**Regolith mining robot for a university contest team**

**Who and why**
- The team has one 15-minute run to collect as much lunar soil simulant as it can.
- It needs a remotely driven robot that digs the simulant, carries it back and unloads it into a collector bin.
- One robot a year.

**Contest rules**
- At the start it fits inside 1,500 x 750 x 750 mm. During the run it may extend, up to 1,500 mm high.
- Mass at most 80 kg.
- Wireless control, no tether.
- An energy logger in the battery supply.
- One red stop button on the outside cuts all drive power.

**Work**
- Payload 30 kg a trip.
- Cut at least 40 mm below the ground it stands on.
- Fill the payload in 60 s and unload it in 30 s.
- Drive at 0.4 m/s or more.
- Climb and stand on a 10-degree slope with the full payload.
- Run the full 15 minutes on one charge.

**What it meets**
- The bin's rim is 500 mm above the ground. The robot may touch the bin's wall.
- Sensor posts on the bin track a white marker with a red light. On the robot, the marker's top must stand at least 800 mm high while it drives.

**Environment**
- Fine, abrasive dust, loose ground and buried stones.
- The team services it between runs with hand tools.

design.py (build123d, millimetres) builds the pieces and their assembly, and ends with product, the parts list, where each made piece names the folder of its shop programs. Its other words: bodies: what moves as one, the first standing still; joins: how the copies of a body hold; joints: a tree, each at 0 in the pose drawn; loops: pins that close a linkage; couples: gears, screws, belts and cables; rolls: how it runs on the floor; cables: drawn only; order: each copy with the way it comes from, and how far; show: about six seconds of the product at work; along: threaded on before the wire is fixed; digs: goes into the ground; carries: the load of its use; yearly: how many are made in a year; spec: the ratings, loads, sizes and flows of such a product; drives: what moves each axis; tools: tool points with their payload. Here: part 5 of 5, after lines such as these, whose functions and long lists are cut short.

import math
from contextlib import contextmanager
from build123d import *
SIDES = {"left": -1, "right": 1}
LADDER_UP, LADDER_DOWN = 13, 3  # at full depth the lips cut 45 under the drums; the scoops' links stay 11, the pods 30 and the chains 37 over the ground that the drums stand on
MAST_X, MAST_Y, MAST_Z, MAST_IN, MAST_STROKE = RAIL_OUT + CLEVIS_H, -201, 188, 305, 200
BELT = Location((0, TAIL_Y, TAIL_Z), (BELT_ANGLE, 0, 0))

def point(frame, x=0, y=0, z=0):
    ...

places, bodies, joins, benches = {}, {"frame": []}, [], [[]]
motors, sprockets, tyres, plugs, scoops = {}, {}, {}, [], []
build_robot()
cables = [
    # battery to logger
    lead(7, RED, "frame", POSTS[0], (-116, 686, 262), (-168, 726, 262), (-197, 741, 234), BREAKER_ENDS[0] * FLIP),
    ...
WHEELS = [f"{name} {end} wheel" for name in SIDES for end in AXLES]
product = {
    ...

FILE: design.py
    "couples": [
        *[{"follows": f"{name} front wheel", "drive": f"{name} rear wheel", "between": [sprockets[f"{name} front wheel"], sprockets[f"{name} rear wheel"]], "belt": f"Wheel chain-{k + 1}"} for k, name in enumerate(SIDES)],
        *[{"follows": "foot shaft", "drive": "head shaft", "between": [sprockets["foot shaft"][k], sprockets["head shaft"][k]], "belt": f"{name.capitalize()} bucket chain-1"} for k, name in enumerate(SIDES)],
        {"follows": "tail roller", "drive": "drive roller", "between": ["Roller tube-2", "Roller tube-1"], "belt": "Belt-1"},
    ],
    "drives": [
        *[{"joint": f"{name} rear wheel", "by": motors[f"{name} rear wheel"], "rated": 35, "peak": 70, "speed": 222} for name in SIDES],
        *[{"joint": name, "by": motors[name], "rated": 26, "peak": 52, "speed": 360} for name in ("head shaft", "drive roller")],
        {"joint": "ladder", "by": motors["left lift"][::2], "rated": 635, "peak": 700, "speed": 1.9},  # both actuators drive it, in step by their potentiometers, 353 from the pivot at the least
        {"joint": "mast", "by": motors["mast"][::2], "rated": 900, "peak": 1000, "speed": 12},
    ],
    "tools": [{"on": "Slider bed-1", "at": list(point(BELT, 0, 300, 130)), "payload_kg": 30}],
    "carries": [{"on": ["Slider bed-1"], "newtons": 300}],
    "rolls": {"along": [0, -1, 0], "wheels": [[wheel, *tyres[wheel]] for wheel in WHEELS]},
    "digs": scoops,
    "cables": cables,
    "order": benches[0],
    "show": [
        {"move": {"roll": 300, "mast": MAST_STROKE}, "seconds": 1.5},
        {"move": {"ladder": LADDER_DOWN, "head shaft": -360}, "seconds": 1.5},
        {"move": {"ladder": -LADDER_UP}, "seconds": 1},
        {"move": {"roll": 0, "mast": 0}, "seconds": 1},
        {"move": {"drive roller": -720, "ladder": 0}, "seconds": 1},
    ],
    "spec": {"size": [750, None, None], "grams": 70000, "volts": 24},
}
